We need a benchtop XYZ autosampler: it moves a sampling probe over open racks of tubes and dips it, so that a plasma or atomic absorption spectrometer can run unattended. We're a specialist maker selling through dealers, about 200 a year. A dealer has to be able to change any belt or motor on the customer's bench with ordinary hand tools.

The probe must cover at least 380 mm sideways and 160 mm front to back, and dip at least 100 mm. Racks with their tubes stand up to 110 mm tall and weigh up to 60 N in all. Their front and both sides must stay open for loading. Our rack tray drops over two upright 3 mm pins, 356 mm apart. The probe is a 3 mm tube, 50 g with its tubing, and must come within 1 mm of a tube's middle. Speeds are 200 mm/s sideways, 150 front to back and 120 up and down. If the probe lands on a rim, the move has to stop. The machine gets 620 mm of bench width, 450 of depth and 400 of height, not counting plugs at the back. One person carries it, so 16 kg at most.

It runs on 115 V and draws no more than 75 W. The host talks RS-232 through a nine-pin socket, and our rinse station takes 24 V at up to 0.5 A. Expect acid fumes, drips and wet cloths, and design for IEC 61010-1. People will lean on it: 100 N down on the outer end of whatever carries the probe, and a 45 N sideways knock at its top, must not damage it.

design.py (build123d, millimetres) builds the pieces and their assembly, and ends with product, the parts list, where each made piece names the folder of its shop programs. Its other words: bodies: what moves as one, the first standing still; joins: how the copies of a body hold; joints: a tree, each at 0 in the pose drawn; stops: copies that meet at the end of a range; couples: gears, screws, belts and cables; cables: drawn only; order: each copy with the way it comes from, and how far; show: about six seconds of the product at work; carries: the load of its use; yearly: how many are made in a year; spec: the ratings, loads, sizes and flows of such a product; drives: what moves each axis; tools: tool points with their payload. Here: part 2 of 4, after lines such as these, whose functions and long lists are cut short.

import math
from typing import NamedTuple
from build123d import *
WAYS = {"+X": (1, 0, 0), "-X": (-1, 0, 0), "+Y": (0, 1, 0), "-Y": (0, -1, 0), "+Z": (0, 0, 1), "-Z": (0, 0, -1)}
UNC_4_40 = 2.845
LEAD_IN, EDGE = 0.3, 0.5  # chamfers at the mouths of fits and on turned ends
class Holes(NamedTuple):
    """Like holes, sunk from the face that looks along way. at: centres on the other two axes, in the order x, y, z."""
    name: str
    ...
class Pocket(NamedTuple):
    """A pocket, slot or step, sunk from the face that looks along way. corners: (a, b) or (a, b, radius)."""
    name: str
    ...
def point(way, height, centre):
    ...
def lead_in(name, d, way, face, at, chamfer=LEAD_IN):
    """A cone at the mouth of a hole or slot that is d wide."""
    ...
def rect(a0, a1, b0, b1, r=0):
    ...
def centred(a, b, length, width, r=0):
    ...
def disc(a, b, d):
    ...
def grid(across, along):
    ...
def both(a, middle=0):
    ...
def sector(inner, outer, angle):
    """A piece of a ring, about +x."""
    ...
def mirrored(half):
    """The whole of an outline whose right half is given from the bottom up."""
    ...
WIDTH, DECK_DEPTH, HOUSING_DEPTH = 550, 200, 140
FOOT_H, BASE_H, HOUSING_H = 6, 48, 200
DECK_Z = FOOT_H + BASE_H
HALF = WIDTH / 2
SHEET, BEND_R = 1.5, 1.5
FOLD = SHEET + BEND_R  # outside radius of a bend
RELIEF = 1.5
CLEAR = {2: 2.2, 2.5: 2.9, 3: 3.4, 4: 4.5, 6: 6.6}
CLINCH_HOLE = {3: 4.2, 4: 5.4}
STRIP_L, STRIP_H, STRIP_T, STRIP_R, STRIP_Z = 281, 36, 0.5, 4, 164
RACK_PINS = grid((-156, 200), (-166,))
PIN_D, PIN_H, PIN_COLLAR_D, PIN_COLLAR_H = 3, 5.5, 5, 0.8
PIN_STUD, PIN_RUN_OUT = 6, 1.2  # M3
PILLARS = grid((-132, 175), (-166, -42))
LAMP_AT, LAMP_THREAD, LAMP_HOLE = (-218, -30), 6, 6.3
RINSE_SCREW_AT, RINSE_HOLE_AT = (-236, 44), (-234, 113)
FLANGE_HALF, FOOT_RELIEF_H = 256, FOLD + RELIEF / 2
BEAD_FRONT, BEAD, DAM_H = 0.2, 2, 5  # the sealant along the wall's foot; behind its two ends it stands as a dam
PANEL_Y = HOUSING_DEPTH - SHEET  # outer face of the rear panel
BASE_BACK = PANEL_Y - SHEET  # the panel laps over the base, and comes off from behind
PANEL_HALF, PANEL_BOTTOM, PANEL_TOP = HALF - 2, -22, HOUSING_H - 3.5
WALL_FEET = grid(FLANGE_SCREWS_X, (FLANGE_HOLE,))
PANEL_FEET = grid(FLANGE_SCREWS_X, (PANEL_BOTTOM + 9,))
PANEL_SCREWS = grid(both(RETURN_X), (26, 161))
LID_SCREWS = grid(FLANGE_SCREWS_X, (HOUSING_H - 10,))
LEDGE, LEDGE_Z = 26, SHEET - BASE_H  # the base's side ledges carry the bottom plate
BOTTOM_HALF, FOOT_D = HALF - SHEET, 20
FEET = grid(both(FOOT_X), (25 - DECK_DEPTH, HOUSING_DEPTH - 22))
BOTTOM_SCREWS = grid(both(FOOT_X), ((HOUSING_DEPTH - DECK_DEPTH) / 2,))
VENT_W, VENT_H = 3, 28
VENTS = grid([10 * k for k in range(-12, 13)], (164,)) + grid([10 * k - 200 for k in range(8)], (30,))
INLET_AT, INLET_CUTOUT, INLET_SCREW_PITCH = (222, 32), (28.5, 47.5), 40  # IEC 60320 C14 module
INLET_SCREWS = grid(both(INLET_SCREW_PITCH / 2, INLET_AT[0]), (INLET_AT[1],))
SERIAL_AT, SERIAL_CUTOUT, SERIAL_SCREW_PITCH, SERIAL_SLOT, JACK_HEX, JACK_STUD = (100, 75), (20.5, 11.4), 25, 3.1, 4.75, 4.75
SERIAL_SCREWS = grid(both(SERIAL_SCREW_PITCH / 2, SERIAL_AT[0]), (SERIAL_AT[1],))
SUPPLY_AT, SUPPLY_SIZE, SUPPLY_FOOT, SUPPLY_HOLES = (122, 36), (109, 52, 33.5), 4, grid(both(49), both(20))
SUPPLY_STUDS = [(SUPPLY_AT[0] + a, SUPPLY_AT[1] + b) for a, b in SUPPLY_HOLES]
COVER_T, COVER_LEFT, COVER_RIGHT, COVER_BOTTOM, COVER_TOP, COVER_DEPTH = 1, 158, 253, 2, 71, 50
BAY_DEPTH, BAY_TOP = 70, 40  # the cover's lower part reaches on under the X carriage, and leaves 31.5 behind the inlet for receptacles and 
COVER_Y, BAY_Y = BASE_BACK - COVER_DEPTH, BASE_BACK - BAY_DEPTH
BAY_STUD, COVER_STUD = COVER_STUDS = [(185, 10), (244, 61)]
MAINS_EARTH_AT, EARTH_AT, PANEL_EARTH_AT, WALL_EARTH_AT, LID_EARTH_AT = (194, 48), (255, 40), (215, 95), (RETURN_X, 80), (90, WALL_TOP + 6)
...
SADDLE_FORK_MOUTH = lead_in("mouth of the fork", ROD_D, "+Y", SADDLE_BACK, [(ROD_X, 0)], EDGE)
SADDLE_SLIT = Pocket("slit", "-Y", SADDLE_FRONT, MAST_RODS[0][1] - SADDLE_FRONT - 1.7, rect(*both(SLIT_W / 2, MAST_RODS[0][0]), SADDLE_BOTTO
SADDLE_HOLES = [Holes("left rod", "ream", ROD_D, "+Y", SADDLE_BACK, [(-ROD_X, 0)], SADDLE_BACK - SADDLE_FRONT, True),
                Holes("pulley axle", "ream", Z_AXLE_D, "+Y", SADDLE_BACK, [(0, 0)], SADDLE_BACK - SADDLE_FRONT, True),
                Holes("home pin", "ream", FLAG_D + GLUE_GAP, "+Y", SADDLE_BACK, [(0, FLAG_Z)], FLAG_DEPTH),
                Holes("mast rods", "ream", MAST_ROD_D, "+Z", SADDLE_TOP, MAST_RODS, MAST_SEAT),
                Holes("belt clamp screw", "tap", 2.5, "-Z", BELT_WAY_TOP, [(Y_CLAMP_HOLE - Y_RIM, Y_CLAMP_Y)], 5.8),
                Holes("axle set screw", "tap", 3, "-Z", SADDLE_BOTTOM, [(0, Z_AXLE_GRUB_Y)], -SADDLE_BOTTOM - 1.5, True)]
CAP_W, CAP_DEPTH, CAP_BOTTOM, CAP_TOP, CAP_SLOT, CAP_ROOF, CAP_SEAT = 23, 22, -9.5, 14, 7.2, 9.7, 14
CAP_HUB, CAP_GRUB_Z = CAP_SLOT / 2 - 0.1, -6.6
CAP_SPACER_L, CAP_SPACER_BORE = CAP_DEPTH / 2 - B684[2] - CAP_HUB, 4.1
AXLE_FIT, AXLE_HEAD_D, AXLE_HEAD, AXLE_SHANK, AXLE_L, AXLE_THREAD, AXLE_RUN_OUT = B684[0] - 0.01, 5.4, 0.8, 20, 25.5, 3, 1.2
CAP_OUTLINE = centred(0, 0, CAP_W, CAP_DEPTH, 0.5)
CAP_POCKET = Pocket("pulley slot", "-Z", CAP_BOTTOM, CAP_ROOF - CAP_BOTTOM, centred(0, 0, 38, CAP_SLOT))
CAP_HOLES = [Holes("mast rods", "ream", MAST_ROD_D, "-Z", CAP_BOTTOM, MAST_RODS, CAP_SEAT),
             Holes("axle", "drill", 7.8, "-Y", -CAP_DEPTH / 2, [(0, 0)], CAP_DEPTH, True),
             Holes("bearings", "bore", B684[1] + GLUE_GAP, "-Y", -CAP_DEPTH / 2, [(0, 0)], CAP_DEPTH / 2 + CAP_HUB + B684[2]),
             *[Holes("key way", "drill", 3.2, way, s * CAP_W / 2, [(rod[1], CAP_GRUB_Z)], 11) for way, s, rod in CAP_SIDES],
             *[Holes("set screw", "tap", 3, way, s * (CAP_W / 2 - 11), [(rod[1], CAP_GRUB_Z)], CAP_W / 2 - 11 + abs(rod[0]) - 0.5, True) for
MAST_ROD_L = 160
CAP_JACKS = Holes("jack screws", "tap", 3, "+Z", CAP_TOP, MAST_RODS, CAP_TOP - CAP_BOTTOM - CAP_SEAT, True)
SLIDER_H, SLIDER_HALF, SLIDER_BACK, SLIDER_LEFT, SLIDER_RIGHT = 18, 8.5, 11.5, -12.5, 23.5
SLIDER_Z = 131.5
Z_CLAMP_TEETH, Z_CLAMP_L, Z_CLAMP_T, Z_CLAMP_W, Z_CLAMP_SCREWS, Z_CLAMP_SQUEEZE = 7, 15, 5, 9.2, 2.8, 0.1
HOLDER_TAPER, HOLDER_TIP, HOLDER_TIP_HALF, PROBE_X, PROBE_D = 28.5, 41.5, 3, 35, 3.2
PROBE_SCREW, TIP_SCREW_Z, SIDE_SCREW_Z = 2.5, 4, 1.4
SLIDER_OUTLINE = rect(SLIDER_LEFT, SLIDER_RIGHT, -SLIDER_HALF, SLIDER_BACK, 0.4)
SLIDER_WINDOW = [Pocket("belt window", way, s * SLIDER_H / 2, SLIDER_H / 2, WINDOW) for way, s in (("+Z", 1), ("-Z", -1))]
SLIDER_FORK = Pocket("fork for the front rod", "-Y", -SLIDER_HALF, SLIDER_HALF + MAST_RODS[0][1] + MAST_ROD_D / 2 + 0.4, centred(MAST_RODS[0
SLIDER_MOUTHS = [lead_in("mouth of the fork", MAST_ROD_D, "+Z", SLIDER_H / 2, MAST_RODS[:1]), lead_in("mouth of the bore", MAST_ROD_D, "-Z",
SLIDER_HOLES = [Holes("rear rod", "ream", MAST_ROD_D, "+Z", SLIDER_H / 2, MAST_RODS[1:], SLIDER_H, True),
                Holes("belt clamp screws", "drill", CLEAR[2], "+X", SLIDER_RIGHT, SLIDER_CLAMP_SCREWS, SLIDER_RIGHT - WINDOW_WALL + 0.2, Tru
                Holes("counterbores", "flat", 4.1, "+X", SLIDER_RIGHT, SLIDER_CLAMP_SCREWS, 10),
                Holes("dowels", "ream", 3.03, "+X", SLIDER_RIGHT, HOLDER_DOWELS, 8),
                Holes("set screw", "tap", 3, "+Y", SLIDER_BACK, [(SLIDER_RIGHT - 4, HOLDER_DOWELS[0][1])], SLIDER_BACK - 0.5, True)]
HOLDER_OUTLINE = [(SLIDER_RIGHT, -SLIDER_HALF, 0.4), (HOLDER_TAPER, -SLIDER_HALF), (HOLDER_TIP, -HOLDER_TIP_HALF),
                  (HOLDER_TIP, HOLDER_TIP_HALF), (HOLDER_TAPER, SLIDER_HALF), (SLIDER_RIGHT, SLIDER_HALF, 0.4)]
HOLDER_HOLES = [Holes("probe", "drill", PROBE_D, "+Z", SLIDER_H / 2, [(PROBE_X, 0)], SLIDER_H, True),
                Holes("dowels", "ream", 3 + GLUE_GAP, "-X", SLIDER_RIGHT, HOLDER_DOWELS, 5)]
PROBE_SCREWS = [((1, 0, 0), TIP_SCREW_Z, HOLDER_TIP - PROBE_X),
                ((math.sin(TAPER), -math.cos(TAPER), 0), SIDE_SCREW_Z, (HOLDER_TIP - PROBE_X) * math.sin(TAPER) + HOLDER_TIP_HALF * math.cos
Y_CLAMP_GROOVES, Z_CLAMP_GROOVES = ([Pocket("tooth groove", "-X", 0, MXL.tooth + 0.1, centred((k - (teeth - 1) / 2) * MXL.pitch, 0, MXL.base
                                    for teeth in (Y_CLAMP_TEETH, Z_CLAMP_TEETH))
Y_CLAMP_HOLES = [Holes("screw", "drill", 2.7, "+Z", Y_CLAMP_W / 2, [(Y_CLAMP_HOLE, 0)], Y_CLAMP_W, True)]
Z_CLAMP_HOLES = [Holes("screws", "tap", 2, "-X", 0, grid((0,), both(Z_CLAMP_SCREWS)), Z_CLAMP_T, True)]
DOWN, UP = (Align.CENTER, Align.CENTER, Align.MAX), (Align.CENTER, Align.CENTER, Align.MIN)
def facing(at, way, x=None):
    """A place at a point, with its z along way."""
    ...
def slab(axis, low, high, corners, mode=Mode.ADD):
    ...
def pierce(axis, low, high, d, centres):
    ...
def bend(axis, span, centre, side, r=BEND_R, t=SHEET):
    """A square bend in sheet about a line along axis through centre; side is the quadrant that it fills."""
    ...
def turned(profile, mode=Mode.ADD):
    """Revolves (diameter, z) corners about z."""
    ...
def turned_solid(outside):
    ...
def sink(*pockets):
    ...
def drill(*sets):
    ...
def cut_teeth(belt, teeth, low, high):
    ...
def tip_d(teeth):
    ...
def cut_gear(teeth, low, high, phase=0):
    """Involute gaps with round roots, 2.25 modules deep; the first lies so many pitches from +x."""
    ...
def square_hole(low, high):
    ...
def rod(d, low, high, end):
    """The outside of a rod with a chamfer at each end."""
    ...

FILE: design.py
def make_rear_panel():
    face = (BASE_BACK, PANEL_Y)
    with BuildPart() as part:
        slab("Y", *face, rect(*both(PANEL_HALF), PANEL_BOTTOM, PANEL_TOP, 2))
        pierce("Y", *face, CLEAR[4], PANEL_SCREWS + PANEL_FEET)
        pierce("Y", *face, CLINCH_HOLE[4], LID_SCREWS)
        pierce("Y", *face, CLINCH_HOLE[3], CONTROLLER_POSTS + INLET_SCREWS)
        pierce("Y", *face, EARTH_STUD, [PANEL_EARTH_AT, MAINS_EARTH_AT])
        pierce("Y", *face, 3, SUPPLY_STUDS + COVER_STUDS)
        with BuildSketch(Plane.XZ.offset(-PANEL_Y)):
            with Locations(*VENTS):
                SlotOverall(VENT_H, VENT_W, rotation=90)
            with Locations(INLET_AT):
                RectangleRounded(*INLET_CUTOUT, 1)
            with Locations(SERIAL_AT):
                RectangleRounded(*SERIAL_CUTOUT, 2)
                SlotCenterToCenter(SERIAL_SCREW_PITCH, SERIAL_SLOT)
        extrude(amount=SHEET, mode=Mode.SUBTRACT)
    return part.part


def make_mains_cover():
    fold, front, riser = 2 * COVER_T, BAY_Y - COVER_T, COVER_Y - COVER_T
    left, right, shelf, top = COVER_LEFT + fold, COVER_RIGHT - fold, BAY_TOP - fold, COVER_TOP - fold
    strip = (left + COVER_T, right - COVER_T)
    with BuildPart() as part:
        slab("Y", front, BAY_Y, rect(left, right, COVER_BOTTOM, shelf))
        bend("X", strip, (front + fold, shelf), (-1, 1), COVER_T, COVER_T)
        slab("Z", BAY_TOP - COVER_T, BAY_TOP, rect(*strip, front + fold, riser - COVER_T))
        bend("X", strip, (riser - COVER_T, BAY_TOP + COVER_T), (1, -1), COVER_T, COVER_T)
        slab("Y", riser, COVER_Y, rect(*strip, BAY_TOP + COVER_T, top))
        bend("X", strip, (riser + fold, top), (-1, 1), COVER_T, COVER_T)
        slab("Z", COVER_TOP - COVER_T, COVER_TOP, rect(*strip, riser + fold, BASE_BACK - EDGE))
        for s, x, back in ((-1, left, BASE_BACK - SUPPLY_SIZE[2] - EDGE), (1, right, BASE_BACK - EDGE)):
            bend("Z", (COVER_BOTTOM, shelf - COVER_T), (x, front + fold), (s, -1), COVER_T, COVER_T)
            slab("X", *sorted((x + s * COVER_T, x + s * fold)),
                 [(front + fold, COVER_BOTTOM), (back, COVER_BOTTOM), (back, COVER_TOP), (riser, COVER_TOP), (riser, shelf - COVER_T, 1), (front + fold, shelf - COVER_T)])
        pierce("Y", front, BAY_Y, CLEAR[3], [BAY_STUD])
        pierce("Y", riser, COVER_Y, CLEAR[3], [COVER_STUD])
    return part.part


def make_bottom_plate():
    with BuildPart() as part:
        slab("Z", 0, SHEET, rect(*both(BOTTOM_HALF), 2 - DECK_DEPTH, BASE_BACK - 2, 3))
        pierce("Z", 0, SHEET, CLEAR[4], FEET + BOTTOM_SCREWS + PILLARS)
    return part.part


def make_name_strip():
    with BuildPart() as part:
        slab("Z", 0, STRIP_T, centred(0, 0, STRIP_L, STRIP_H, STRIP_R))
    return part.part


RACK_PIN_OUTSIDE = [(PIN_D - 0.8, -PIN_STUD), (PIN_D, 0.4 - PIN_STUD), (PIN_D, 0), (PIN_COLLAR_D, 0), (PIN_COLLAR_D, PIN_COLLAR_H),
                    (PIN_D, PIN_COLLAR_H), (PIN_D, PIN_H - 1.2), (PIN_D - 1, PIN_H)]


def make_rack_pin():
    with BuildPart() as part:
        turned_solid(RACK_PIN_OUTSIDE)
    return part.part


# ---------------------------------------------------------------- X axis

def make_end_plate():
    with BuildPart() as part:
        slab("X", 0, END_T, END_OUTLINE)
        sink(*END_EDGES)
        drill(*END_FACE_HOLES, *END_EDGE_HOLES)
    return part.part


X_SHAFT_OUTSIDE = rod(X_SHAFT_D, *both(X_SHAFT_L / 2), 0.6)  # cut from bar that is bought hardened, chromed and ground to size


def make_x_shaft():
    with BuildPart() as part:
        turned_solid(X_SHAFT_OUTSIDE)
        drill(*X_SHAFT_HOLES)
    return part.part


def make_motor_plate():
    with BuildPart() as part:
        slab("Z", 0, TOP_PLATE_T, MOTOR_PLATE_OUTLINE)
        pierce("Z", 0, TOP_PLATE_T, M57_PILOT + 0.3, [(0, 0)])  # NEMA 23 pilot
        drill(*MOTOR_PLATE_HOLES)
    return part.part


def make_idler_plate():
    with BuildPart() as part:
        slab("Z", 0, TOP_PLATE_T, IDLER_PLATE_OUTLINE)
        slab("Z", 0, TOP_PLATE_T, IDLER_SLOT, Mode.SUBTRACT)
        drill(*IDLER_PLATE_HOLES, IDLER_JACK)
    return part.part


X_RIM_D = 2 * XL.rim_r(X_TEETH)
X_PULLEY_OUTSIDE = [(X_RIM_D, -X_FACE), (X_RIM_D, X_FACE), (X_FLANGE_D, X_FACE), (X_FLANGE_D, X_IDLER_H), (X_NECK_D, X_IDLER_H),
                    (X_NECK_D, X_NECK_TOP), (X_HUB_D, X_NECK_TOP), (X_HUB_D, X_HUB_TOP - EDGE), (X_HUB_D - 2 * EDGE, X_HUB_TOP)]
X_PULLEY_BORE = Holes("motor shaft", "ream", M57_SHAFT, "+Z", X_HUB_TOP, [(0, 0)], X_BORE_DEPTH)
X_PULLEY_THREAD = Holes("flange screw", "tap", 3, "-Z", -X_FACE, [(0, 0)], X_FACE + X_HUB_TOP - X_BORE_DEPTH, True)


def make_x_pulley():
    with BuildPart() as part:
        turned_solid(X_PULLEY_OUTSIDE)
        cut_teeth(XL, X_TEETH, -X_FACE, X_FACE)
        drill(X_PULLEY_BORE, X_PULLEY_THREAD, X_PULLEY_GRUBS)
    return part.part


def flange(hole):
    with BuildPart() as part:
        Cylinder(X_FLANGE_D / 2, X_FLANGE_T, align=UP)
        pierce("Z", 0, X_FLANGE_T, hole, [(0, 0)])
    return part.part


def make_pulley_flange():
    return flange(3.2)


def make_idler_flange():
    return flange(SPIGOT_D + 0.1)


def idler_bore(low, lip, high, seat, mouth=LEAD_IN):
    """An idler hangs on its bearings by the lip at the top of its bore."""
    return [(IDLER_LIP_D, high), (IDLER_LIP_D, lip), (seat, lip), (seat, low + mouth), (seat + 2 * mouth, low)]


def x_idler_profile(end):
    """Outside and bore, with this end to the spigot."""
    d, high = end
    low = -X_IDLER_H - high
    head = [(d, -X_IDLER_H), (SPIGOT_D, -X_IDLER_H)] if d > SPIGOT_D else []
    return ([(d, low), *head, (SPIGOT_D, -X_FACE), (X_RIM_D, -X_FACE), (X_RIM_D, X_FACE), (X_FLANGE_D, X_FACE), (X_FLANGE_D, X_IDLER_TOP)],
            idler_bore(low, 2 * B684[2] - X_IDLER_H, X_IDLER_TOP, B684[1] - BEARING_PRESS, high))


def make_x_idler(end=SPIGOT_ROLLED):
    outside, bore = x_idler_profile(end)
    with BuildPart() as part:
        turned(outside + bore)
        cut_teeth(XL, X_TEETH, -X_FACE, X_FACE)
    return part.part


SPACER_TOP = SPACER_L + TONGUE_H
SPACER_OUTSIDE = [(B684[3], 0), (B684[3], SPACER_NOSE), (SPACER_D, SPACER_NOSE + (SPACER_D - B684[3]) / 2), (SPACER_D, SPACER_L),
                  (TONGUE_D, SPACER_L), (TONGUE_D, SPACER_TOP - EDGE), (TONGUE_D - 2 * EDGE, SPACER_TOP)]
SPACER_THREADS = [Holes("idler screw", "tap", 4, "-Z", 0, [(0, 0)], 10), Holes("clamp screw", "tap", 4, "+Z", SPACER_TOP, [(0, 0)], 12)]
SPACER_FLATS = [Pocket("flat", "+Z", SPACER_TOP, TONGUE_H, rect(*both(SPACER_D), *sorted((s * TONGUE_W / 2, s * SPACER_D)))) for s in (-1, 1)]


def make_idler_spacer():
    with BuildPart() as part:
        turned_solid(SPACER_OUTSIDE)
        drill(*SPACER_THREADS)
        sink(*SPACER_FLATS)
    return part.part


def make_x_carriage():
    with BuildPart() as part:
        slab("Z", -CARRIAGE_H, 0, CARRIAGE_OUTLINE)
        sink(CARRIAGE_UNDERSIDE, CARRIAGE_PILOT, CARRIAGE_CABLE_WAY, *CARRIAGE_SLOTS)
        drill(*CARRIAGE_BORES, *CARRIAGE_HOLES)
    return part.part


def make_x_flag():
    edge, half = X_FLAG_T * 1.5, X_FLAG_W / 2
    with BuildPart() as part:
        slab("Z", -X_FLAG_T, 0, [(-half, edge), (half, edge), (half, X_FLAG_FOOT, 1), (-half, X_FLAG_FOOT, 1)])
        bend("X", both(half), (edge, -2 * X_FLAG_T), (-1, 1), X_FLAG_T, X_FLAG_T)
        slab("Y", *both(X_FLAG_T / 2), mirrored([(half, -X_FLAG_H, 1), (half, -2 * X_FLAG_T)]))
        pierce("Z", -X_FLAG_T, 0, 3.2, grid((0,), X_FLAG_HOLES))
    return part.part


def make_x_belt_clamp():
    with BuildPart() as part:
        slab("Y", -XL.back, X_CLAMP_T, X_CLAMP_OUTLINE)
        sink(X_CLAMP_STEP, *X_CLAMP_GROOVES)
        drill(*X_CLAMP_HOLES)
    return part.part


def make_ribbon_clamp():
    with BuildPart() as part:
        slab("Z", 0, BAR_T, BAR_OUTLINE)
        sink(BAR_CHANNEL)
        drill(BAR_HOLES)
    return part.part


def make_lead_clamp():
    with BuildPart() as part:
        slab("Z", 0, BAR_T, LEAD_BAR_OUTLINE)
        sink(LEAD_BAR_CHANNEL)
        drill(LEAD_BAR_HOLES)
    return part.part


def make_ribbon_saddle():
    with BuildPart() as part:
        slab("Z", 0, RIBBON_SADDLE_H, BAR_OUTLINE)
        drill(RIBBON_SADDLE_HOLES)
    return part.part


# ---------------------------------------------------------------- arm and Y axis

def make_arm_root():
    with BuildPart() as part:
        slab("Y", NOSE_Y, EAR_BACK, ROOT_OUTLINE)
        sink(ROOT_EAR, ROOT_REAR, ROOT_FACE, ROOT_BELT_WAY, ROOT_SENSOR_SEAT, ROOT_LEAD_WAY)
        drill(*ROOT_HOLES, ROOT_SHAFT_WAY)
    return part.part


ARM_ROD_OUTSIDE = rod(ROD_FIT, 0, ROD_L, ROD_PROUD)


def make_arm_rod():
    with BuildPart() as part:
        turned_solid(ARM_ROD_OUTSIDE)
    return part.part

def make_end_block():
    with BuildPart() as part:
        slab("Y", -BLOCK_L, 0, centred(0, 0, BLOCK_W, BLOCK_H, BLOCK_R))
        sink(*BLOCK_POCKETS)
        drill(*BLOCK_HOLES)
    return part.part


Y_PULLEY_OUTSIDE = [(Y_HUB_D - 2 * EDGE, Y_HUB_BOTTOM), (Y_HUB_D, Y_HUB_BOTTOM + EDGE), (Y_HUB_D, -Y_FLANGE_T), (Y_FLANGE_D, -Y_FLANGE_T), (Y_FLANGE_D, 0), (2 * Y_RIM, 0), (2 * Y_RIM, Y_FACE)]
Y_PULLEY_BORE = Holes("motor shaft", "ream", M42_SHAFT, "-Z", Y_HUB_BOTTOM, [(0, 0)], Y_FACE - Y_HUB_BOTTOM, True)
Y_PULLEY_MOUTH = lead_in("mouth for the flange", M42_SHAFT, "+Z", Y_FACE, [(0, 0)])


def make_y_pulley():
    with BuildPart() as part:
        turned_solid(Y_PULLEY_OUTSIDE)
        cut_teeth(MXL, Y_TEETH, 0, Y_FACE)
        drill(Y_PULLEY_BORE, Y_PULLEY_MOUTH, Y_PULLEY_GRUB)
    return part.part


Y_STEM_D = M42_SHAFT + PRESS
Y_FLANGE_OUTSIDE = [(Y_STEM_D - 2 * LEAD_IN, -Y_STEM_L), (Y_STEM_D, EDGE - Y_STEM_L), (Y_STEM_D, 0), (Y_FLANGE_D, 0), (Y_FLANGE_D, Y_TOP_FLANGE_T)]


def make_y_flange():
    with BuildPart() as part:
        turned_solid(Y_FLANGE_OUTSIDE)
    return part.part


Y_IDLER_OUTSIDE = [(Y_FLANGE_D, -Y_FLANGE_T), (Y_FLANGE_D, 0), (Y_IDLER_D, 0), (Y_IDLER_D, Y_FACE), (Y_FLANGE_D, Y_FACE), (Y_FLANGE_D, Y_IDLER_HIGH)]
Y_IDLER_BORE = idler_bore(-Y_FLANGE_T, B623[2], Y_IDLER_HIGH, B623[1] - ACETAL_PRESS)


def make_y_idler():
    with BuildPart() as part:
        turned(Y_IDLER_OUTSIDE + Y_IDLER_BORE)
    return part.part


def make_y_carriage():
    with BuildPart() as part:
        slab("Z", SADDLE_BOTTOM, SADDLE_TOP, SADDLE_OUTLINE)
        sink(*SADDLE_TOP_POCKETS, SADDLE_HUB_WAY, *SADDLE_BELT_WAYS, SADDLE_FORK, SADDLE_SLIT)
        drill(*SADDLE_HOLES, SADDLE_FORK_MOUTH)
    return part.part


def make_y_belt_clamp():
    with BuildPart() as part:
        slab("X", 0, Y_CLAMP_T, centred(0, 0, Y_CLAMP_L, Y_CLAMP_W))
        sink(*Y_CLAMP_GROOVES)
        drill(*Y_CLAMP_HOLES)
    return part.part


# ---------------------------------------------------------------- mast and Z axis

def make_z_motor_mount():
    with BuildPart() as part:
        slab("Y", -MOUNT_T, 0, MOUNT_OUTLINE)
        drill(*MOUNT_HOLES)
    return part.part


PINION_D = tip_d(PINION_TEETH)
COUPLING_OUTSIDE = [(COUPLING_D - 2 * EDGE, COUPLING_FRONT), (COUPLING_D, COUPLING_FRONT + EDGE), (COUPLING_D, PINION_FRONT), (PINION_D, PINION_FRONT),
                    (PINION_D, PINION_BACK), (COUPLING_D, PINION_BACK), (COUPLING_D, COUPLING_BACK - EDGE), (COUPLING_D - 2 * EDGE, COUPLING_BACK)]
COUPLING_BORE = Holes("motor shaft", "ream", M42_SHAFT, "+Z", COUPLING_BACK, [(0, 0)], COUPLING_BACK)
COUPLING_PILOT = Holes("pilot for the square", "drill", SQUARE_PILOT, "+Z", 0, [(0, 0)], -COUPLING_FRONT, True)
COUPLING_MOUTH = lead_in("mouth of the square", Z_RELIEF_D, "-Z", COUPLING_FRONT, [(0, 0)])


def make_z_coupling():
    with BuildPart() as part:
        turned_solid(COUPLING_OUTSIDE)
        drill(COUPLING_BORE, COUPLING_PILOT, COUPLING_MOUTH, *COUPLING_GRUBS)
        square_hole(COUPLING_FRONT, 0)
        cut_gear(PINION_TEETH, PINION_FRONT, PINION_BACK, phase=0.5)
    return part.part


WHEEL_BOSS_D = 2 * (VANE_R + VANE_T)  # all of the boss but the hub and the vane is milled away
WHEEL_OUTSIDE = [(tip_d(WHEEL_TEETH), 0), (tip_d(WHEEL_TEETH), WHEEL_FACE), (WHEEL_BOSS_D, WHEEL_FACE), (WHEEL_BOSS_D, VANE_TOP),
                 (WHEEL_HUB_D, VANE_TOP), (WHEEL_HUB_D, WHEEL_L - EDGE), (WHEEL_HUB_D - 2 * EDGE, WHEEL_L)]
WHEEL_BORE = Holes("shoulder screw", "ream", SHOULDER_D + 0.03, "+Z", WHEEL_L, [(0, 0)], WHEEL_L, True)
WHEEL_MOUTH = lead_in("mouth of the bore", WHEEL_BORE.d, "-Z", 0, [(0, 0)])
WHEEL_POCKET = Pocket("round hub and vane", "+Z", VANE_TOP, VANE_TOP - WHEEL_FACE, disc(0, 0, WHEEL_BOSS_D + 2),
                      (disc(0, 0, WHEEL_HUB_D), sector(*both(VANE_T / 2, VANE_R), VANE_ANGLE)))


def make_home_wheel():
    with BuildPart() as part:
        turned_solid(WHEEL_OUTSIDE)
        sink(WHEEL_POCKET)
        drill(WHEEL_BORE, WHEEL_MOUTH)
        cut_gear(WHEEL_TEETH, 0, WHEEL_FACE)
    return part.part


JOURNAL_OUTSIDE = [(JOURNAL_D - 2 * LEAD_IN, 0), (JOURNAL_D, LEAD_IN), (JOURNAL_D, JOURNAL_L)]
SQUARE_POINT = [(1.5 * SQUARE, SQUARE_L - 1.5), (0.8 * SQUARE, SQUARE_L)]  # leads the rear end into pulley and coupling


def make_square_shaft():
    with BuildPart() as part:
        slab("Z", JOURNAL_L, SQUARE_L, centred(0, 0, SQUARE, SQUARE, SQUARE_CORNER))
        turned_solid(JOURNAL_OUTSIDE)
        turned([*SQUARE_POINT, (SQUARE_POINT[0][0], SQUARE_L)], Mode.SUBTRACT)
    return part.part


BUSH_FIT = BUSH_D + ACETAL_PRESS  # the square of the shaft keeps the bush from working out
BUSH_OUTSIDE = [(BUSH_FIT - 2 * LEAD_IN, -BUSH_L), (BUSH_FIT, EDGE - BUSH_L), (BUSH_FIT, 0), (BUSH_COLLAR_D, 0), (BUSH_COLLAR_D, BUSH_COLLAR)]
BUSH_BORE = Holes("journal", "ream", SQUARE, "+Z", BUSH_COLLAR, [(0, 0)], BUSH_COLLAR + BUSH_L, True)


def make_shaft_bush():
    with BuildPart() as part:
        turned_solid(BUSH_OUTSIDE)
        drill(BUSH_BORE)
    return part.part


Z_FLANGE, Z_SEAT_D, Z_SEAT_FLOOR = Z_FACE + Z_FLANGE_T, MR85[1] - BEARING_PRESS, 2 * MR85[2] - Z_FACE
Z_SQUARE = Z_SEAT_FLOOR + Z_RECESS  # where the square hole begins; it slides on the shaft with a dry film of PTFE
Z_PULLEY_OUTSIDE = [(2 * Z_RIM, -Z_FACE), (2 * Z_RIM, Z_FACE), (Z_FLANGE_D, Z_FACE), (Z_FLANGE_D, Z_FLANGE), (Z_BOSS_D, Z_FLANGE), (Z_BOSS_D, Z_COLLAR),
                    (Z_HUB_D, Z_COLLAR), (Z_HUB_D, Z_HUB - LEAD_IN), (Z_HUB_D - 2 * LEAD_IN, Z_HUB)]
Z_PULLEY_SEAT = [(0, Z_SEAT_FLOOR), (Z_SEAT_D, Z_SEAT_FLOOR), (Z_SEAT_D, LEAD_IN - Z_FACE), (Z_SEAT_D + 2 * LEAD_IN, -Z_FACE)]
Z_PULLEY_PILOT = Holes("pilot for the square", "drill", SQUARE_PILOT, "-Z", -Z_FACE, [(0, 0)], Z_FACE + Z_HUB, True)
Z_PULLEY_RECESS = Holes("recess for the inner ring", "flat", Z_RECESS_D, "-Z", -Z_FACE, [(0, 0)], Z_FACE + Z_SQUARE)
Z_PULLEY_RELIEF = Holes("relief", "drill", Z_RELIEF_D, "-Z", Z_SQUARE, [(0, 0)], 0.1)  # its point leads into the square


def make_z_pulley():
    with BuildPart() as part:
        turned_solid(Z_PULLEY_OUTSIDE)
        turned([*Z_PULLEY_SEAT, (0, -Z_FACE)], Mode.SUBTRACT)
        drill(Z_PULLEY_PILOT, Z_PULLEY_RECESS, Z_PULLEY_RELIEF)
        square_hole(Z_SQUARE, Z_HUB)
        cut_teeth(MXL, Z_TEETH, -Z_FACE, Z_FACE)
    return part.part


Z_AXLE_FIT, Z_NOSE_FIT = Z_AXLE_D - 0.02, MR85[0] - 0.01
Z_AXLE_OUTSIDE = [(Z_AXLE_FIT, Z_AXLE_FRONT), (Z_AXLE_FIT, -Z_FACE), (Z_NOSE_FIT, -Z_FACE), (Z_NOSE_FIT, Z_SEAT_FLOOR - LEAD_IN), (Z_NOSE_FIT - LEAD_IN, Z_SEAT_FLOOR)]
Z_AXLE_HOLE = Holes("way for the square shaft", "drill", Z_AXLE_BORE, "+Z", Z_SEAT_FLOOR, [(0, 0)], Z_SEAT_FLOOR - Z_AXLE_FRONT, True)
Z_AXLE_MOUTH = lead_in("mouth for the square shaft", Z_AXLE_BORE, "-Z", Z_AXLE_FRONT, [(0, 0)])


def make_z_axle():
    with BuildPart() as part:
        turned_solid(Z_AXLE_OUTSIDE)
        drill(Z_AXLE_HOLE, Z_AXLE_MOUTH)
    return part.part


CAP_PULLEY_OUTSIDE = [(Z_COLLAR_D, -CAP_HUB), (Z_COLLAR_D, -Z_FLANGE), (Z_FLANGE_D, -Z_FLANGE), (Z_FLANGE_D, -Z_FACE), (2 * Z_RIM, -Z_FACE), (2 * Z_RIM, Z_FACE), (B684[3], Z_FACE), (B684[3], CAP_HUB)]
CAP_PULLEY_BORE = Holes("axle", "ream", B684[0] + 0.01, "+Z", CAP_HUB, [(0, 0)], 2 * CAP_HUB, True)


def make_cap_pulley():
    with BuildPart() as part:
        turned_solid(CAP_PULLEY_OUTSIDE)
        drill(CAP_PULLEY_BORE)
        cut_teeth(MXL, Z_TEETH, -Z_FACE, Z_FACE)
    return part.part


AXLE_OUTSIDE = [(AXLE_HEAD_D, -AXLE_HEAD), (AXLE_HEAD_D, 0), (AXLE_FIT, 0), (AXLE_FIT, AXLE_SHANK - EDGE), (AXLE_THREAD, AXLE_SHANK),
                (AXLE_THREAD, AXLE_L - 0.4), (AXLE_THREAD - 0.8, AXLE_L)]


def make_cap_axle():
    with BuildPart() as part:
        turned_solid(AXLE_OUTSIDE)
    return part.part


CAP_SPACER_OUTSIDE = [(B684[3], 0), (B684[3], CAP_SPACER_L)]
CAP_SPACER_HOLE = Holes("axle", "drill", CAP_SPACER_BORE, "+Z", CAP_SPACER_L, [(0, 0)], CAP_SPACER_L, True)


def make_cap_spacer():
    with BuildPart() as part:
        turned_solid(CAP_SPACER_OUTSIDE)
        drill(CAP_SPACER_HOLE)
    return part.part


MAST_ROD_OUTSIDE = rod(MAST_ROD_FIT, 0, MAST_ROD_L, 0.4)


def make_mast_rod():
    with BuildPart() as part:
        turned_solid(MAST_ROD_OUTSIDE)
    return part.part


def make_mast_cap():
    with BuildPart() as part:
        slab("Z", CAP_BOTTOM, CAP_TOP, CAP_OUTLINE)
        sink(CAP_POCKET)
        drill(*CAP_HOLES, CAP_JACKS)
    return part.part


def make_z_slider():
    with BuildPart() as part:
        slab("Z", *both(SLIDER_H / 2), SLIDER_OUTLINE)
        sink(*SLIDER_WINDOW, SLIDER_FORK)
        drill(*SLIDER_HOLES, *SLIDER_MOUTHS)
    return part.part


def make_z_belt_clamp():
    with BuildPart() as part:
        slab("X", 0, Z_CLAMP_T, centred(0, 0, Z_CLAMP_L, Z_CLAMP_W))
        sink(*Z_CLAMP_GROOVES)
        drill(*Z_CLAMP_HOLES)
    return part.part


def make_probe_holder():
    with BuildPart() as part:
        slab("Z", *both(SLIDER_H / 2), HOLDER_OUTLINE)
        drill(*HOLDER_HOLES)
        with Locations(*[facing((PROBE_X, 0, z), way) for way, z, wall in PROBE_SCREWS]):
            Cylinder(PROBE_SCREW / 2, HOLDER_TIP - PROBE_X, align=UP, mode=Mode.SUBTRACT)
    return part.part


# ---------------------------------------------------------------- boards

def board(size, holes, power_pins=()):
    with BuildPart() as part:
        slab("Z", 0, BOARD_T, centred(0, 0, *size, BOARD_R))
        pierce("Z", 0, BOARD_T, 3.2, holes)
        if power_pins:
            pierce("Z", 0, BOARD_T, POWER_PIN_HOLE, power_pins)
    return part.part


def make_controller():
    x, y = CONTROLLER_SOCKETS["power"]
    return board(CONTROLLER_SIZE, CONTROLLER_HOLES, grid(both(POWER_PIN_PITCH / 2, x), (y,)))


def make_junction_board():
    return board(JUNCTION_SIZE, JUNCTION_HOLES + JUNCTION_BAR_HOLES)


# ---------------------------------------------------------------- bought parts

CAP_HEAD = {2: (3.8, 1.5), 2.5: (4.5, 2), 3: (5.5, 2.5), 4: (7, 3)}  # ISO 4762: across, key
BUTTON_HEAD = {2.5: (4.7, 1.4, 1.5), 3: (5.7, 1.65, 2), 4: (7.6, 2.2, 2.5), 6: (10.5, 3.3, 4)}  # ISO 7380: across, high, key
NUT = {3: (5.5, 2.4), 4: (7, 3.2), 6: (10, 5.2)}  # ISO 4032: across flats, high
WASHER, THICK_WASHER = (3.2, 7, 0.5), (4.3, 14, 3)  # ISO 7089 M3; a thick M4 washer that bridges the slot
LOCK_WASHER_T = 0.5
CLINCH_BODY = {3: (6.3, 1.5), 4: (7.9, 2)}


def hexagon(flats, low, high, mode=Mode.ADD):
    r = flats / math.sqrt(3)
    slab("Z", low, high, [(r * math.cos(k * math.pi / 3), r * math.sin(k * math.pi / 3)) for k in range(6)], mode)


def shank(d, length):
    return [(0, -length), (0.76 * d, -length), (d, 0.12 * d - length), (d, 0)]


def cap_screw(d, length):
    head, key = CAP_HEAD[d]
    with BuildPart() as part:
        turned(shank(d, length) + [(head, 0), (head, 0.9 * d), (head - 0.2 * d, d), (0, d)])
        hexagon(key, 0.45 * d, d, Mode.SUBTRACT)
    return part.part


def button_screw(d, length):
    head, high, key = BUTTON_HEAD[d]
    with BuildPart() as part:
        turned(shank(d, length) + [(head, 0), (head, 0.15 * high), (0.8 * head, 0.75 * high, head / 3), (0.42 * head, high), (0, high)])
        hexagon(key, 0.4 * high, high, Mode.SUBTRACT)
    return part.part


def set_screw(d, length):
    with BuildPart() as part:
        turned(shank(d, length) + [(0, 0)])
        hexagon(d / 2, -0.39 * length, 0, Mode.SUBTRACT)
    return part.part


def nut(d):
    with BuildPart() as part:
        hexagon(NUT[d][0], 0, NUT[d][1])
        pierce("Z", 0, NUT[d][1], d, [(0, 0)])
    return part.part


def shoulder_screw():
    with BuildPart() as part:
        turned([(d, z - SHOULDER_L) for d, z in shank(3, SHOULDER_THREAD)] + [(SHOULDER_D - PLAY, -SHOULDER_L), (SHOULDER_D - PLAY, 0), (7, 0), (7, 3, 0.3), (0, 3)])
        hexagon(2, 1, 3, Mode.SUBTRACT)
    return part.part


def ring(bore, outside, high):
    with BuildPart() as part:
        turned([(bore, 0), (outside, 0), (outside, high), (bore, high)])
    return part.part


def clinch_nut(d):
    body, high = CLINCH_BODY[d]
    with BuildPart() as part:
        turned([(d, -0.9), (CLINCH_HOLE[d], -0.9), (CLINCH_HOLE[d], 0), (body, 0), (body, high), (d, high)])
    return part.part


def dowel(d, length):
    with BuildPart() as part:
        turned_solid(rod(d, 0, length, d / 10))
    return part.part


def hex_spacer(d, flats, length, stud=0):
    """Tapped at the top; tapped, or with a stud, at z = 0."""
    with BuildPart() as part:
        hexagon(flats, 0, length)
        pierce("Z", max(length - 10, 1), length, d, [(0, 0)])
        if stud:
            turned(shank(d, stud) + [(0, 0)])
        else:
            pierce("Z", 0, 10, d, [(0, 0)])
    return part.part


def inner_ring(size):
    return ring(size[0], size[3], size[2])


def outer_ring(size):
    bore, outside, width, land = size
    rim, shield = outside - 1.4, land + 0.1
    with BuildPart() as part:
        turned([(rim, 0), (outside, 0), (outside, width), (rim, width), (rim, width - 0.3), (shield, width - 0.3), (shield, 0.3), (rim, 0.3)])
    return part.part


def make_ball_bushing():
    end, seat = BUSHING_L / 2, BUSHING_SEAT / 2
    half = [(BUSHING_D, seat), (CLIP_GROOVE, seat), (CLIP_GROOVE, seat + 1.3), (BUSHING_D, seat + 1.3), (BUSHING_D, end - 0.4), (BUSHING_D - 0.8, end), (X_SHAFT_D + PLAY, end)]
    with BuildPart() as part:
        turned(half + [(d, -z) for d, z in reversed(half)])
    return part.part


def make_circlip():
    with BuildPart() as part:
        Cylinder(CLIP_D / 2, CLIP_T, align=UP)
        slab("Z", 0, CLIP_T, centred(-CLIP_GROOVE / 2, 0, 9, 10, 1.5))
        pierce("Z", 0, CLIP_T, CLIP_GROOVE, [(0, 0)])
        slab("Z", 0, CLIP_T, centred(-CLIP_GROOVE / 2, 0, 10, 1.5), Mode.SUBTRACT)
        pierce("Z", 0, CLIP_T, 2, grid((-CLIP_GROOVE / 2 - 2.2,), both(2.8)))
    return part.part


def make_stator_57():
    side, waist = M57_SIDE / 2, M57_HOLES / 2 - 5
    arm = [(side, -waist, 1), (side, waist, 1), (waist, waist, 4.5)]
    with BuildPart() as part:
        slab("Z", -M57_FLANGE, 0, centred(0, 0, M57_SIDE, M57_SIDE, 4))
        slab("Z", -M57_L, -M57_FLANGE, [(x * c - y * s, x * s + y * c, r) for c, s in ((1, 0), (0, 1), (-1, 0), (0, -1)) for x, y, r in arm])
        Cylinder(M57_PILOT / 2, 1.6, align=UP)
        pierce("Z", -M57_FLANGE, 0, 5.1, grid(both(M57_HOLES / 2), both(M57_HOLES / 2)))
        pierce("Z", 4 - M57_L, 2, M57_SHAFT + PLAY, [(0, 0)])
    return part.part


def make_stator_42():
    with BuildPart() as part:
        Box(M42_SIDE, M42_SIDE, M42_L, align=DOWN)
        chamfer(part.edges().filter_by(Axis.Z), 4)
        Cylinder(M42_PILOT / 2, 2, align=UP)
        pierce("Z", -M42_THREAD, 0, 3, grid(both(M42_HOLES / 2), both(M42_HOLES / 2)))
        pierce("Z", 4 - M42_L, 2, M42_SHAFT + PLAY, [(0, 0)])
    return part.part


def rotor(d, out, inside):
    with BuildPart() as part:
        turned_solid(rod(d - 0.01, -inside, out, LEAD_IN))
        slab("Z", 4, out, rect(d / 2 - SHAFT_FLAT, d, -d, d), Mode.SUBTRACT)
    return part.part


def toothed_belt(belt, teeth, count, width, phase=0):
    """Round a pulley at the origin and a like one along +x. Teeth are counted from where the -y strand leaves the first."""
    r, rim = belt.pitch_r(teeth), belt.rim_r(teeth)
    centres, wrap = (count - teeth) / 2 * belt.pitch, math.pi * r
    places = []
    for k in range(count):
        half, s = divmod(phase + k * belt.pitch, centres + wrap)
        places.append(Pos(centres / 2, 0) * Rot(0, 0, 180 * half) * Pos(min(s, centres) - centres / 2, 0) * Rot(0, 0, math.degrees(max(s - centres, 0) / r)) * Pos(0, -rim))
    with BuildPart() as part:
        with BuildSketch():
            with Locations((centres / 2, 0)):
                SlotCenterToCenter(centres, 2 * (rim + belt.back))
                SlotCenterToCenter(centres, 2 * rim, mode=Mode.SUBTRACT)
            with Locations(*places):
                Polygon((-belt.base / 2, -0.1), (belt.base / 2, -0.1), (belt.tip / 2, belt.tooth), (-belt.tip / 2, belt.tooth), align=None)
        extrude(amount=width)
    return part.part


def make_sensor():
    with BuildPart() as part:
        slab("Z", 0, SENSOR_EAR, centred(0, 0, SENSOR_L, SENSOR_W, 2))
        Box(SENSOR_BODY, SENSOR_W, SENSOR_H, align=UP)
        slab("Z", SENSOR_EAR, SENSOR_H, centred(0, 0, SENSOR_GAP, SENSOR_L), Mode.SUBTRACT)
        pierce("Z", 0, SENSOR_EAR, 3.2, grid(both(SENSOR_HOLES / 2), (0,)))
    return part.part


def make_buffer():
    with BuildPart() as part:
        turned([(0, -8), (BUFFER_STEM - 1, -8), (BUFFER_STEM + 0.2, -7), (BUFFER_STEM + 0.2, 0), (BUFFER_D, 0), (BUFFER_D, BUFFER_H, 1), (0, BUFFER_H)])
    return part.part


def make_foot():
    with BuildPart() as part:
        turned([(CLEAR[4], 0), (FOOT_D, 0), (FOOT_D - 2, FOOT_H, 1), (9, FOOT_H), (9, 2.5), (CLEAR[4], 2.5)])
    return part.part


def make_lamp():
    with BuildPart() as part:
        turned([(0, -16), (LAMP_THREAD, -16), (LAMP_THREAD, 0), (8, 0), (8, 1.5), (7, 1.5), (7, 6.5, 3), (0, 6.5)])
    return part.part


def grommet(bore, hole, head_d, head_h, lip_d):
    with BuildPart() as part:
        turned([(bore, -SHEET - 2), (lip_d, -SHEET - 2, 1), (lip_d, -SHEET), (hole, -SHEET), (hole, 0), (head_d, 0), (head_d, head_h, 0.7 * head_h), (bore, head_h)])
    return part.part


def make_wall_seal():
    with BuildPart() as part:
        slab("X", *both(FLANGE_HALF), rect(BEAD_FRONT, BEAD_FRONT + BEAD, 0, BEAD))
        pierce("X", *both(FLANGE_HALF), 2 * FOLD, [(FOLD, FOLD)])
        for s in (-1, 1):
            inner, outer = s * FLANGE_HALF, s * (FLANGE_HALF + RELIEF)
            slab("Y", BEAD_FRONT, SHEET, [(inner, 0), (outer, 0), (outer, FOOT_RELIEF_H, 0.7), (inner, FOOT_RELIEF_H, 0.7)])
            slab("Y", SHEET, FOLD, rect(*sorted((inner, s * (HALF - FOLD))), 0, DAM_H))
    return part.part


TERMINAL_L, TERMINAL_H, TERMINAL_PITCH = 16, 18, 8


def make_supply():
    length, width, high = SUPPLY_SIZE
    with BuildPart() as part:
        slab("Z", 0, SUPPLY_FOOT, centred(0, 0, length, width, 2))
        slab("Z", 0, high, centred(0, 0, length - 2 * TERMINAL_L, width, 2))
        Box(length, 2 * TERMINAL_PITCH + 2, TERMINAL_H, align=UP)
        pierce("Z", TERMINAL_H - 3, TERMINAL_H, 5.5, grid(both((length - TERMINAL_L) / 2), both(TERMINAL_PITCH / 2)))
        pierce("Z", 0, SUPPLY_FOOT, 3.5, SUPPLY_HOLES)
    return part.part


INLET_DEPTH, INLET_FLANGE, INLET_MOUTH_Y, INLET_MOUTH, CORD_D = 40, 2.5, -11, (24.5, 16.5, 15), 6
INLET_TABS, TAB, RECEPTACLE = [(6, 0), (-6, -7), (0, -16)], (6.3, 0.8, 10), (9, 4.5, 20)  # L, N and earth, to IEC 61210; wide, thick, long


def make_inlet():
    wide, high = INLET_CUTOUT
    with BuildPart() as part:
        slab("Z", -INLET_DEPTH, 0, centred(0, 0, wide - 0.5, high - 0.5, 1))
        slab("Z", 0, INLET_FLANGE, centred(0, 0, INLET_SCREW_PITCH + 9, high + 5, 4))
        slab("Z", INLET_FLANGE, INLET_FLANGE + 3.5, centred(0, 15, 19, 11, 1))  # rocker
        slab("Z", INLET_FLANGE, INLET_FLANGE + 1, centred(0, 3.5, 22, 7, 1))  # fuse drawer
        with Locations(*[(*at, -INLET_DEPTH) for at in INLET_TABS]):
            Box(*TAB, align=DOWN)
        slab("Z", INLET_FLANGE - INLET_MOUTH[2], INLET_FLANGE, centred(0, INLET_MOUTH_Y, *INLET_MOUTH[:2], 2), Mode.SUBTRACT)
        pierce("Z", 0, INLET_FLANGE, CLEAR[3], grid(both(INLET_SCREW_PITCH / 2), (0,)))
    return part.part


def make_receptacle():
    wide, thick, long = RECEPTACLE
    with BuildPart() as part:
        slab("Z", -TAB[2] - 1, 0, centred(0, 0, wide, thick, 1))
        Cylinder(thick / 2 - 0.2, long, align=DOWN)  # crimped onto its wire
        Box(TAB[0], TAB[1] - 0.02, TAB[2] + 0.5, align=DOWN, mode=Mode.SUBTRACT)
    return part.part

def make_cord_connector():
    with BuildPart() as part:
        slab("Z", -INLET_MOUTH[2], 0, centred(0, 0, INLET_MOUTH[0] + 0.06, INLET_MOUTH[1] + 0.06, 2))
        slab("Z", 0, 22, centred(0, 0, 26, 18, 4))
        turned([(0, 22), (14, 22), (9, 40), (0, 40)])
        pierce("Z", 0, 40, CORD_D, [(0, 0)])  # moulded onto the cord
    return part.part


def make_serial_socket():
    with BuildPart() as part:
        slab("Z", -3, 0, centred(0, 0, 30.8, 12.5, 1))
        slab("Z", -10, -3, centred(0, 0, 19, 10.5, 2))
        slab("Z", 0, 6, mirrored([(7, -4, 2), (8.4, 4, 2)]))
        pierce("Z", 1, 6, 1.1, [(2.77 * k, 1.42) for k in range(-2, 3)] + [(2.77 * (k + 0.5), -1.42) for k in range(-2, 2)])
        pierce("Z", -3, 0, UNC_4_40, grid(both(SERIAL_SCREW_PITCH / 2), (0,)))
    return part.part


def make_earth_tag():
    with BuildPart() as part:
        Cylinder(4.2, TAG_T, align=UP)
        slab("Z", 0, TAG_T, rect(0, 9, -2, 2))
        slab("Z", 0, 3.6, rect(8, 16, -2, 2, 0.5))
        pierce("Z", 0, TAG_T, 4.3, [(0, 0)])
    return part.part


def make_toothed_washer():
    with BuildPart() as part:
        Cylinder(4, LOCK_WASHER_T, align=UP)
        with PolarLocations(4, 8):
            Box(1.8, 1, LOCK_WASHER_T, align=UP, mode=Mode.SUBTRACT)
        pierce("Z", 0, LOCK_WASHER_T, 4.3, [(0, 0)])
    return part.part


def make_cable_clip():
    with BuildPart() as part:
        slab("Z", 0, 1.2, centred(0, 0, 12, 12, 1))
        slab("X", -4, 4, mirrored([(3.7, 0), (3.7, LEAD_H + 3.7, 3)]))
        pierce("X", -4, 4, 4.6, [(0, LEAD_H)])
        slab("X", -4, 4, rect(-0.6, 0.6, LEAD_H, 2 * LEAD_H), Mode.SUBTRACT)
    return part.part


def plug(length, width, high=PLUG_H):
    """A shrouded board socket with its keyed plug in it."""
    with BuildPart() as part:
        Box(length, width, 0.7 * high, align=UP)
        Box(length - 1.6, width - 1.6, high, align=UP)
        slab("Z", 0.7 * high, high, rect(-1.5, 1.5, 0, width / 2))
    return part.part


def make_ribbon_plug():
    """A header with its keyed plug, and the two latches that hook over it."""
    with BuildPart() as part:
        Box(44.8, 8.8, 0.7 * RIBBON_PLUG_H, align=UP)
        Box(31.4, 7.2, RIBBON_PLUG_H, align=UP)
        slab("Z", 0, RIBBON_PLUG_H, rect(-1.5, 1.5, 0, 4.4))
        for s in (-1, 1):
            slab("Y", *both(2.5), [(s * x, z) for x, z in ((17, 0), (20, 0), (20, RIBBON_PLUG_H + 2), (14, RIBBON_PLUG_H + 2), (14, RIBBON_PLUG_H), (17, RIBBON_PLUG_H))])
    return part.part


# ---------------------------------------------------------------- places

DECK = Pos(0, 0, DECK_Z)
ARM = Pos(ARM_X, 0, ARM_Z)
CARRIAGE = Pos(ARM_X, 0, CARRIAGE_Z)
MAST = ARM * Pos(0, MAST_Y, 0)
CAP = MAST * Pos(0, 0, Z_CENTRES)
SLIDER = MAST * Pos(0, 0, SLIDER_Z)
BLOCK = ARM * Pos(0, BLOCK_Y, 0)
ENDS = [DECK * Pos(-END_X, FRAME_Y) * Rot(0, 0, 180), DECK * Pos(END_X, FRAME_Y)]
MOTOR_PLATE = Pos(X_MOTOR_X, X_BELT_Y, TOP_PLATE_Z)
IDLER_PLATE = Pos(X_IDLER_X, X_BELT_Y, TOP_PLATE_Z)
X_PULLEY = Pos(X_MOTOR_X, X_BELT_Y, X_BELT_Z) * Rot(0, 0, math.degrees(X_PHASE / XL.pitch_r(X_TEETH)) - 90)
X_IDLER = Pos(X_IDLER_X, X_BELT_Y, X_BELT_Z) * Rot(0, 0, math.degrees((X_PHASE - X_CENTRES) % XL.pitch / XL.pitch_r(X_TEETH)) - 90)
Y_MOTOR = CARRIAGE * Pos(0, FRAME_Y, -CARRIAGE_T)
Y_PULLEY = ARM * Pos(0, FRAME_Y, Y_FACE_LOW)
Y_IDLER = ARM * Pos(0, Y_IDLER_Y, Y_FACE_LOW)
Z_PULLEY = MAST * facing((0, 0, 0), "+Y")
Z_MOTOR = ARM * facing((0, Z_MOTOR_Y, 0), "-Y")
COUPLING = ARM * facing((0, COUPLING_Y, 0), "+Y")
HOME_WHEEL = ARM * facing((0, Z_MOTOR_Y - MOUNT_T - WHEEL_L, WHEEL_Z), "+Y", "+Z")
CONTROLLER = DECK * facing(point("Y", PANEL_Y - CONTROLLER_STANDOFF, CONTROLLER_AT), "-Y")
JUNCTION = CARRIAGE * facing((*JUNCTION_AT, -CARRIAGE_T - JUNCTION_DROP), "-Z")
INLET = DECK * facing(point("Y", PANEL_Y, INLET_AT), "+Y", "-X")
SERIAL = DECK * facing(point("Y", PANEL_Y - SHEET, SERIAL_AT), "+Y", "-X")
SUPPLY = DECK * facing(point("Y", BASE_BACK, SUPPLY_AT), "-Y")
EARTHS = [DECK * Pos(EARTH_AT), DECK * facing(point("Y", BASE_BACK, PANEL_EARTH_AT), "-Y"),
          DECK * facing(point("Y", BASE_BACK - SHEET, WALL_EARTH_AT), "-Y"), DECK * facing(point("X", HALF - SHEET, LID_EARTH_AT), "-X", "+Y"),
          DECK * facing(point("Y", BASE_BACK, MAINS_EARTH_AT), "-Y")]
EARTH_TAGS = [(90,), (0, 180), (180, 90), (0,), (-90,)]  # the way each tag points on the studs of deck, panel, wall, lid and inlet
LEAD_CLAMP = DECK * Pos(LEAD_BAR_AT)
LAMP = DECK * facing(point("Y", -DECK_DEPTH, LAMP_AT), "-Y")
RIBBON_CLAMPS = [DECK * Pos(DECK_BAR_X, FRAME_Y), JUNCTION * Pos(JUNCTION_BAR_X, 0, BOARD_T + RIBBON_SADDLE_H)]
X_SENSOR = ENDS[0] * facing((0, 0, X_SENSOR_Z), "-X", "+Y")
Y_SENSOR = ARM * facing((0, SENSOR_SEAT_Y, FLAG_Z), "-Y")
Z_SENSOR = ARM * facing((0, Z_MOTOR_Y - MOUNT_T, Z_SENSOR_Z), "-Y", "+Z")
BUSHINGS = [CARRIAGE * facing((*at, BORE_Z), "+X") for at in LUGS]
RIBBON_PLUGS = [CONTROLLER * Pos(*CONTROLLER_SOCKETS["ribbon"], BOARD_T), JUNCTION * Pos(*JUNCTION_SOCKETS["ribbon"], BOARD_T) * Rot(0, 0, 90)]


def row(frame, way, height, centres):
    """Places for fasteners whose heads look along way."""
    return [frame * facing(point(way, height, centre), way) for centre in centres]


def on_controller(*sockets):
    return [CONTROLLER * Pos(*CONTROLLER_SOCKETS[name], BOARD_T) for name in sockets]


def on_junction(*sockets):
    return [JUNCTION * Pos(*JUNCTION_SOCKETS[name], BOARD_T) for name in sockets]


def grubs(frame, holes, tip, length):
    """Set screws in these holes, with their tips at that height."""
    return row(frame, holes.way, tip + sum(WAYS[holes.way]) * length, holes.at)


ROD_R = ROD_FIT / 2
SENSOR_SCREWS = grid(both(SENSOR_HOLES / 2), (0,))
M57_LEFT, M57_RIGHT = (holes.at for holes in MOTOR_PLATE_HOLES)
AT = {
    "Base nut": row(DECK, "+Z", LEDGE_Z + SHEET, FEET + BOTTOM_SCREWS),
    "Wall foot nut": row(DECK, "+Z", SHEET, WALL_FEET),
    "Wall rear nut": row(DECK, "-Y", PANEL_Y - 2 * SHEET, PANEL_SCREWS),
    "Base rear nut": row(DECK, "-Y", BASE_BACK - SHEET, PANEL_FEET),
    "Lid nut": row(DECK, "-Y", PANEL_Y - SHEET, LID_SCREWS),
    "Inlet nut": row(DECK, "-Y", PANEL_Y - SHEET, INLET_SCREWS),
    "Rinse nut": row(DECK, "+Y", SHEET, [RINSE_SCREW_AT]),
    "Rinse screw": row(DECK, "-Y", 0, [RINSE_SCREW_AT]),
    "Wall screw": row(DECK, "-Z", -SHEET, WALL_FEET),
    "Panel screw": row(DECK, "+Y", PANEL_Y, PANEL_SCREWS + PANEL_FEET),
    "Lid screw": row(DECK, "+Y", HOUSING_DEPTH, LID_SCREWS),
    "Pillar": row(DECK, "+Z", LEDGE_Z, PILLARS),
    "Deck screw": row(DECK, "+Z", 0, PILLARS),
    "Bottom screw": row(DECK, "-Z", -BASE_H, PILLARS) + row(DECK, "-Z", -BASE_H - LOCK_WASHER_T, BOTTOM_SCREWS),
    "Bond washer": row(DECK, "-Z", -SHEET, END_FEET) + row(DECK, "-Z", -BASE_H, BOTTOM_SCREWS),
    "Foot": row(DECK, "-Z", -BASE_H, FEET),
    "Foot screw": row(DECK, "-Z", -BASE_H - 2.5, FEET),
    "Rack pin": row(DECK, "+Z", 0, RACK_PINS),
    "Rack pin nut": row(DECK, "-Z", -SHEET, RACK_PINS),
    "Supply stud": row(DECK, "-Y", PANEL_Y, SUPPLY_STUDS),
    "Supply nut": row(SUPPLY, "+Z", SUPPLY_FOOT, SUPPLY_HOLES),
    "Cover stud": row(DECK, "-Y", PANEL_Y, COVER_STUDS),
    "Cover spacer": row(DECK, "-Y", BASE_BACK, [COVER_STUD]),
    "Bay spacer": row(DECK, "-Y", BASE_BACK, [BAY_STUD]),
    "Cover screw": row(DECK, "-Y", BAY_Y - COVER_T, [BAY_STUD]) + row(DECK, "-Y", COVER_Y - COVER_T, [COVER_STUD]),
    "Receptacle": [INLET * Pos(*at, -INLET_DEPTH) for at in INLET_TABS],
    "Inlet screw": row(DECK, "+Y", PANEL_Y + INLET_FLANGE, INLET_SCREWS),
    "Jack screw": row(DECK, "+Y", PANEL_Y, SERIAL_SCREWS),
    "Earth stud": [stud * Pos(0, 0, -SHEET) for stud in EARTHS],
    "Earth tag": [stud * Pos(0, 0, LOCK_WASHER_T + k * TAG_T) * Rot(0, 0, turn) for stud, turns in zip(EARTHS, EARTH_TAGS) for k, turn in enumerate(turns)],
    "Earth washer": [stud * Pos(0, 0, z) for stud, turns in zip(EARTHS, EARTH_TAGS) for z in (0, LOCK_WASHER_T + len(turns) * TAG_T)],
    "Earth nut": [stud * Pos(0, 0, 2 * LOCK_WASHER_T + len(turns) * TAG_T) for stud, turns in zip(EARTHS, EARTH_TAGS)],
    "Cable clip": [*row(DECK, "+Z", 0, [(-190, MOTOR_LEAD_Y), *grid((-150, 0), (RINSE_LEAD_Y,))]),
                   DECK * facing((SHEET - HALF, RISER_Y, 110), "+X"), DECK * Pos(-235, SENSOR_LEAD_Y)],
    "Controller standoff": row(DECK, "-Y", PANEL_Y, CONTROLLER_POSTS),
    "Controller screw": row(CONTROLLER, "+Z", BOARD_T, CONTROLLER_HOLES),
    "Ribbon plug": RIBBON_PLUGS,
    "Ribbon clamp": RIBBON_CLAMPS,
    "Deck clamp nut": row(DECK, "-Z", -SHEET, DECK_BAR_NUTS),
    "Deck clamp screw": row(RIBBON_CLAMPS[0], "+Z", BAR_T, BAR_SCREWS) + row(LEAD_CLAMP, "+Z", BAR_T, LEAD_BAR_SCREWS),
    "Saddle screw": row(RIBBON_CLAMPS[1], "+Z", BAR_T, BAR_SCREWS),
    "Saddle nut": row(JUNCTION, "-Z", 0, JUNCTION_BAR_HOLES),
    "Motor plug": on_controller("x motor") + on_junction("y motor", "z motor"),
    "Signal plug": on_controller("x sensor", "serial") + on_junction("y sensor", "z sensor"),
    "Lead plug": on_controller("lamp", "rinse"),
    "End plate": ENDS,
    "Frame screw": row(DECK, "-Z", -SHEET - LOCK_WASHER_T, END_FEET),
    "X shaft": row(DECK, "+X", 0, grid(both(X_SHAFT_PITCH / 2, FRAME_Y), (X_SHAFT_Z,))),
    "Shaft screw": [place for end in ENDS for place in row(end, "+X", END_T - END_COUNTERBORES.depth, END_SHAFTS)],
    "Buffer": [end * facing((0, 0, BUFFER_Z), "-X") for end in ENDS],
    "Home sensor": [X_SENSOR, Y_SENSOR, Z_SENSOR],
    "Sensor screw": [place for sensor in (X_SENSOR, Y_SENSOR, Z_SENSOR) for place in row(sensor, "+Z", SENSOR_EAR, SENSOR_SCREWS)],
    "X motor screw": row(MOTOR_PLATE, "+Z", TOP_PLATE_T + M57_FLANGE, M57_RIGHT),
    "Motor plate screw": row(MOTOR_PLATE, "+Z", TOP_PLATE_T + M57_FLANGE, M57_LEFT),
    "Idler plate screw": row(IDLER_PLATE, "+Z", TOP_PLATE_T, IDLER_PLATE_HOLES[0].at),
    "X pulley set screw": grubs(X_PULLEY, X_PULLEY_GRUBS, M57_SHAFT / 2 - SHAFT_FLAT, 5),
    "X idler bearing": [X_IDLER * Pos(0, 0, k * B684[2] - X_IDLER_H) for k in range(2)],
    "Ball bushing": BUSHINGS,
    "Circlip": [bushing * Pos(0, 0, z) for bushing in BUSHINGS for z in (-BUSHING_SEAT / 2 - CLIP_T, BUSHING_SEAT / 2)],
    "Root screw": row(CARRIAGE, "-Z", -CARRIAGE_T, ROOT_SCREWS),
    "Root dowel": row(CARRIAGE, "+Z", -CARRIAGE_T, ROOT_DOWELS),
    "Root set screw": row(ARM, "+Z", ROD_R + 6, ROOT_GRUBS),
    "X clamp screw": row(ARM, "-Y", EAR_FRONT, ROOT_HOLES[2].at),
    "Y motor washer": row(CARRIAGE, "+Z", 0, Y_MOTOR_SCREWS),
    "Y motor screw": row(CARRIAGE, "+Z", WASHER[2], Y_MOTOR_SCREWS),
    "Z motor screw": row(ARM, "-Y", Z_MOTOR_Y - MOUNT_T, MOUNT_HOLES[1].at),
    "Mount screw": row(CARRIAGE, "+Z", MOUNT_FOOT_H, MOUNT_SCREWS),
    "Flag screw": row(CARRIAGE, "-Z", -CARRIAGE_T - X_FLAG_T, X_FLAG_SCREWS),
    "Junction spacer": row(CARRIAGE, "-Z", -CARRIAGE_T, JUNCTION_POSTS),
    "Junction screw": row(JUNCTION, "+Z", BOARD_T, JUNCTION_HOLES),
    "Coupling set screw": grubs(COUPLING, COUPLING_GRUBS[0], SQUARE / 2, 4) + grubs(COUPLING, COUPLING_GRUBS[1], M42_SHAFT / 2 - SHAFT_FLAT, 4),
    "Arm rod": row(ARM, "-Y", ROD_BACK, grid(both(ROD_X), (0,))),
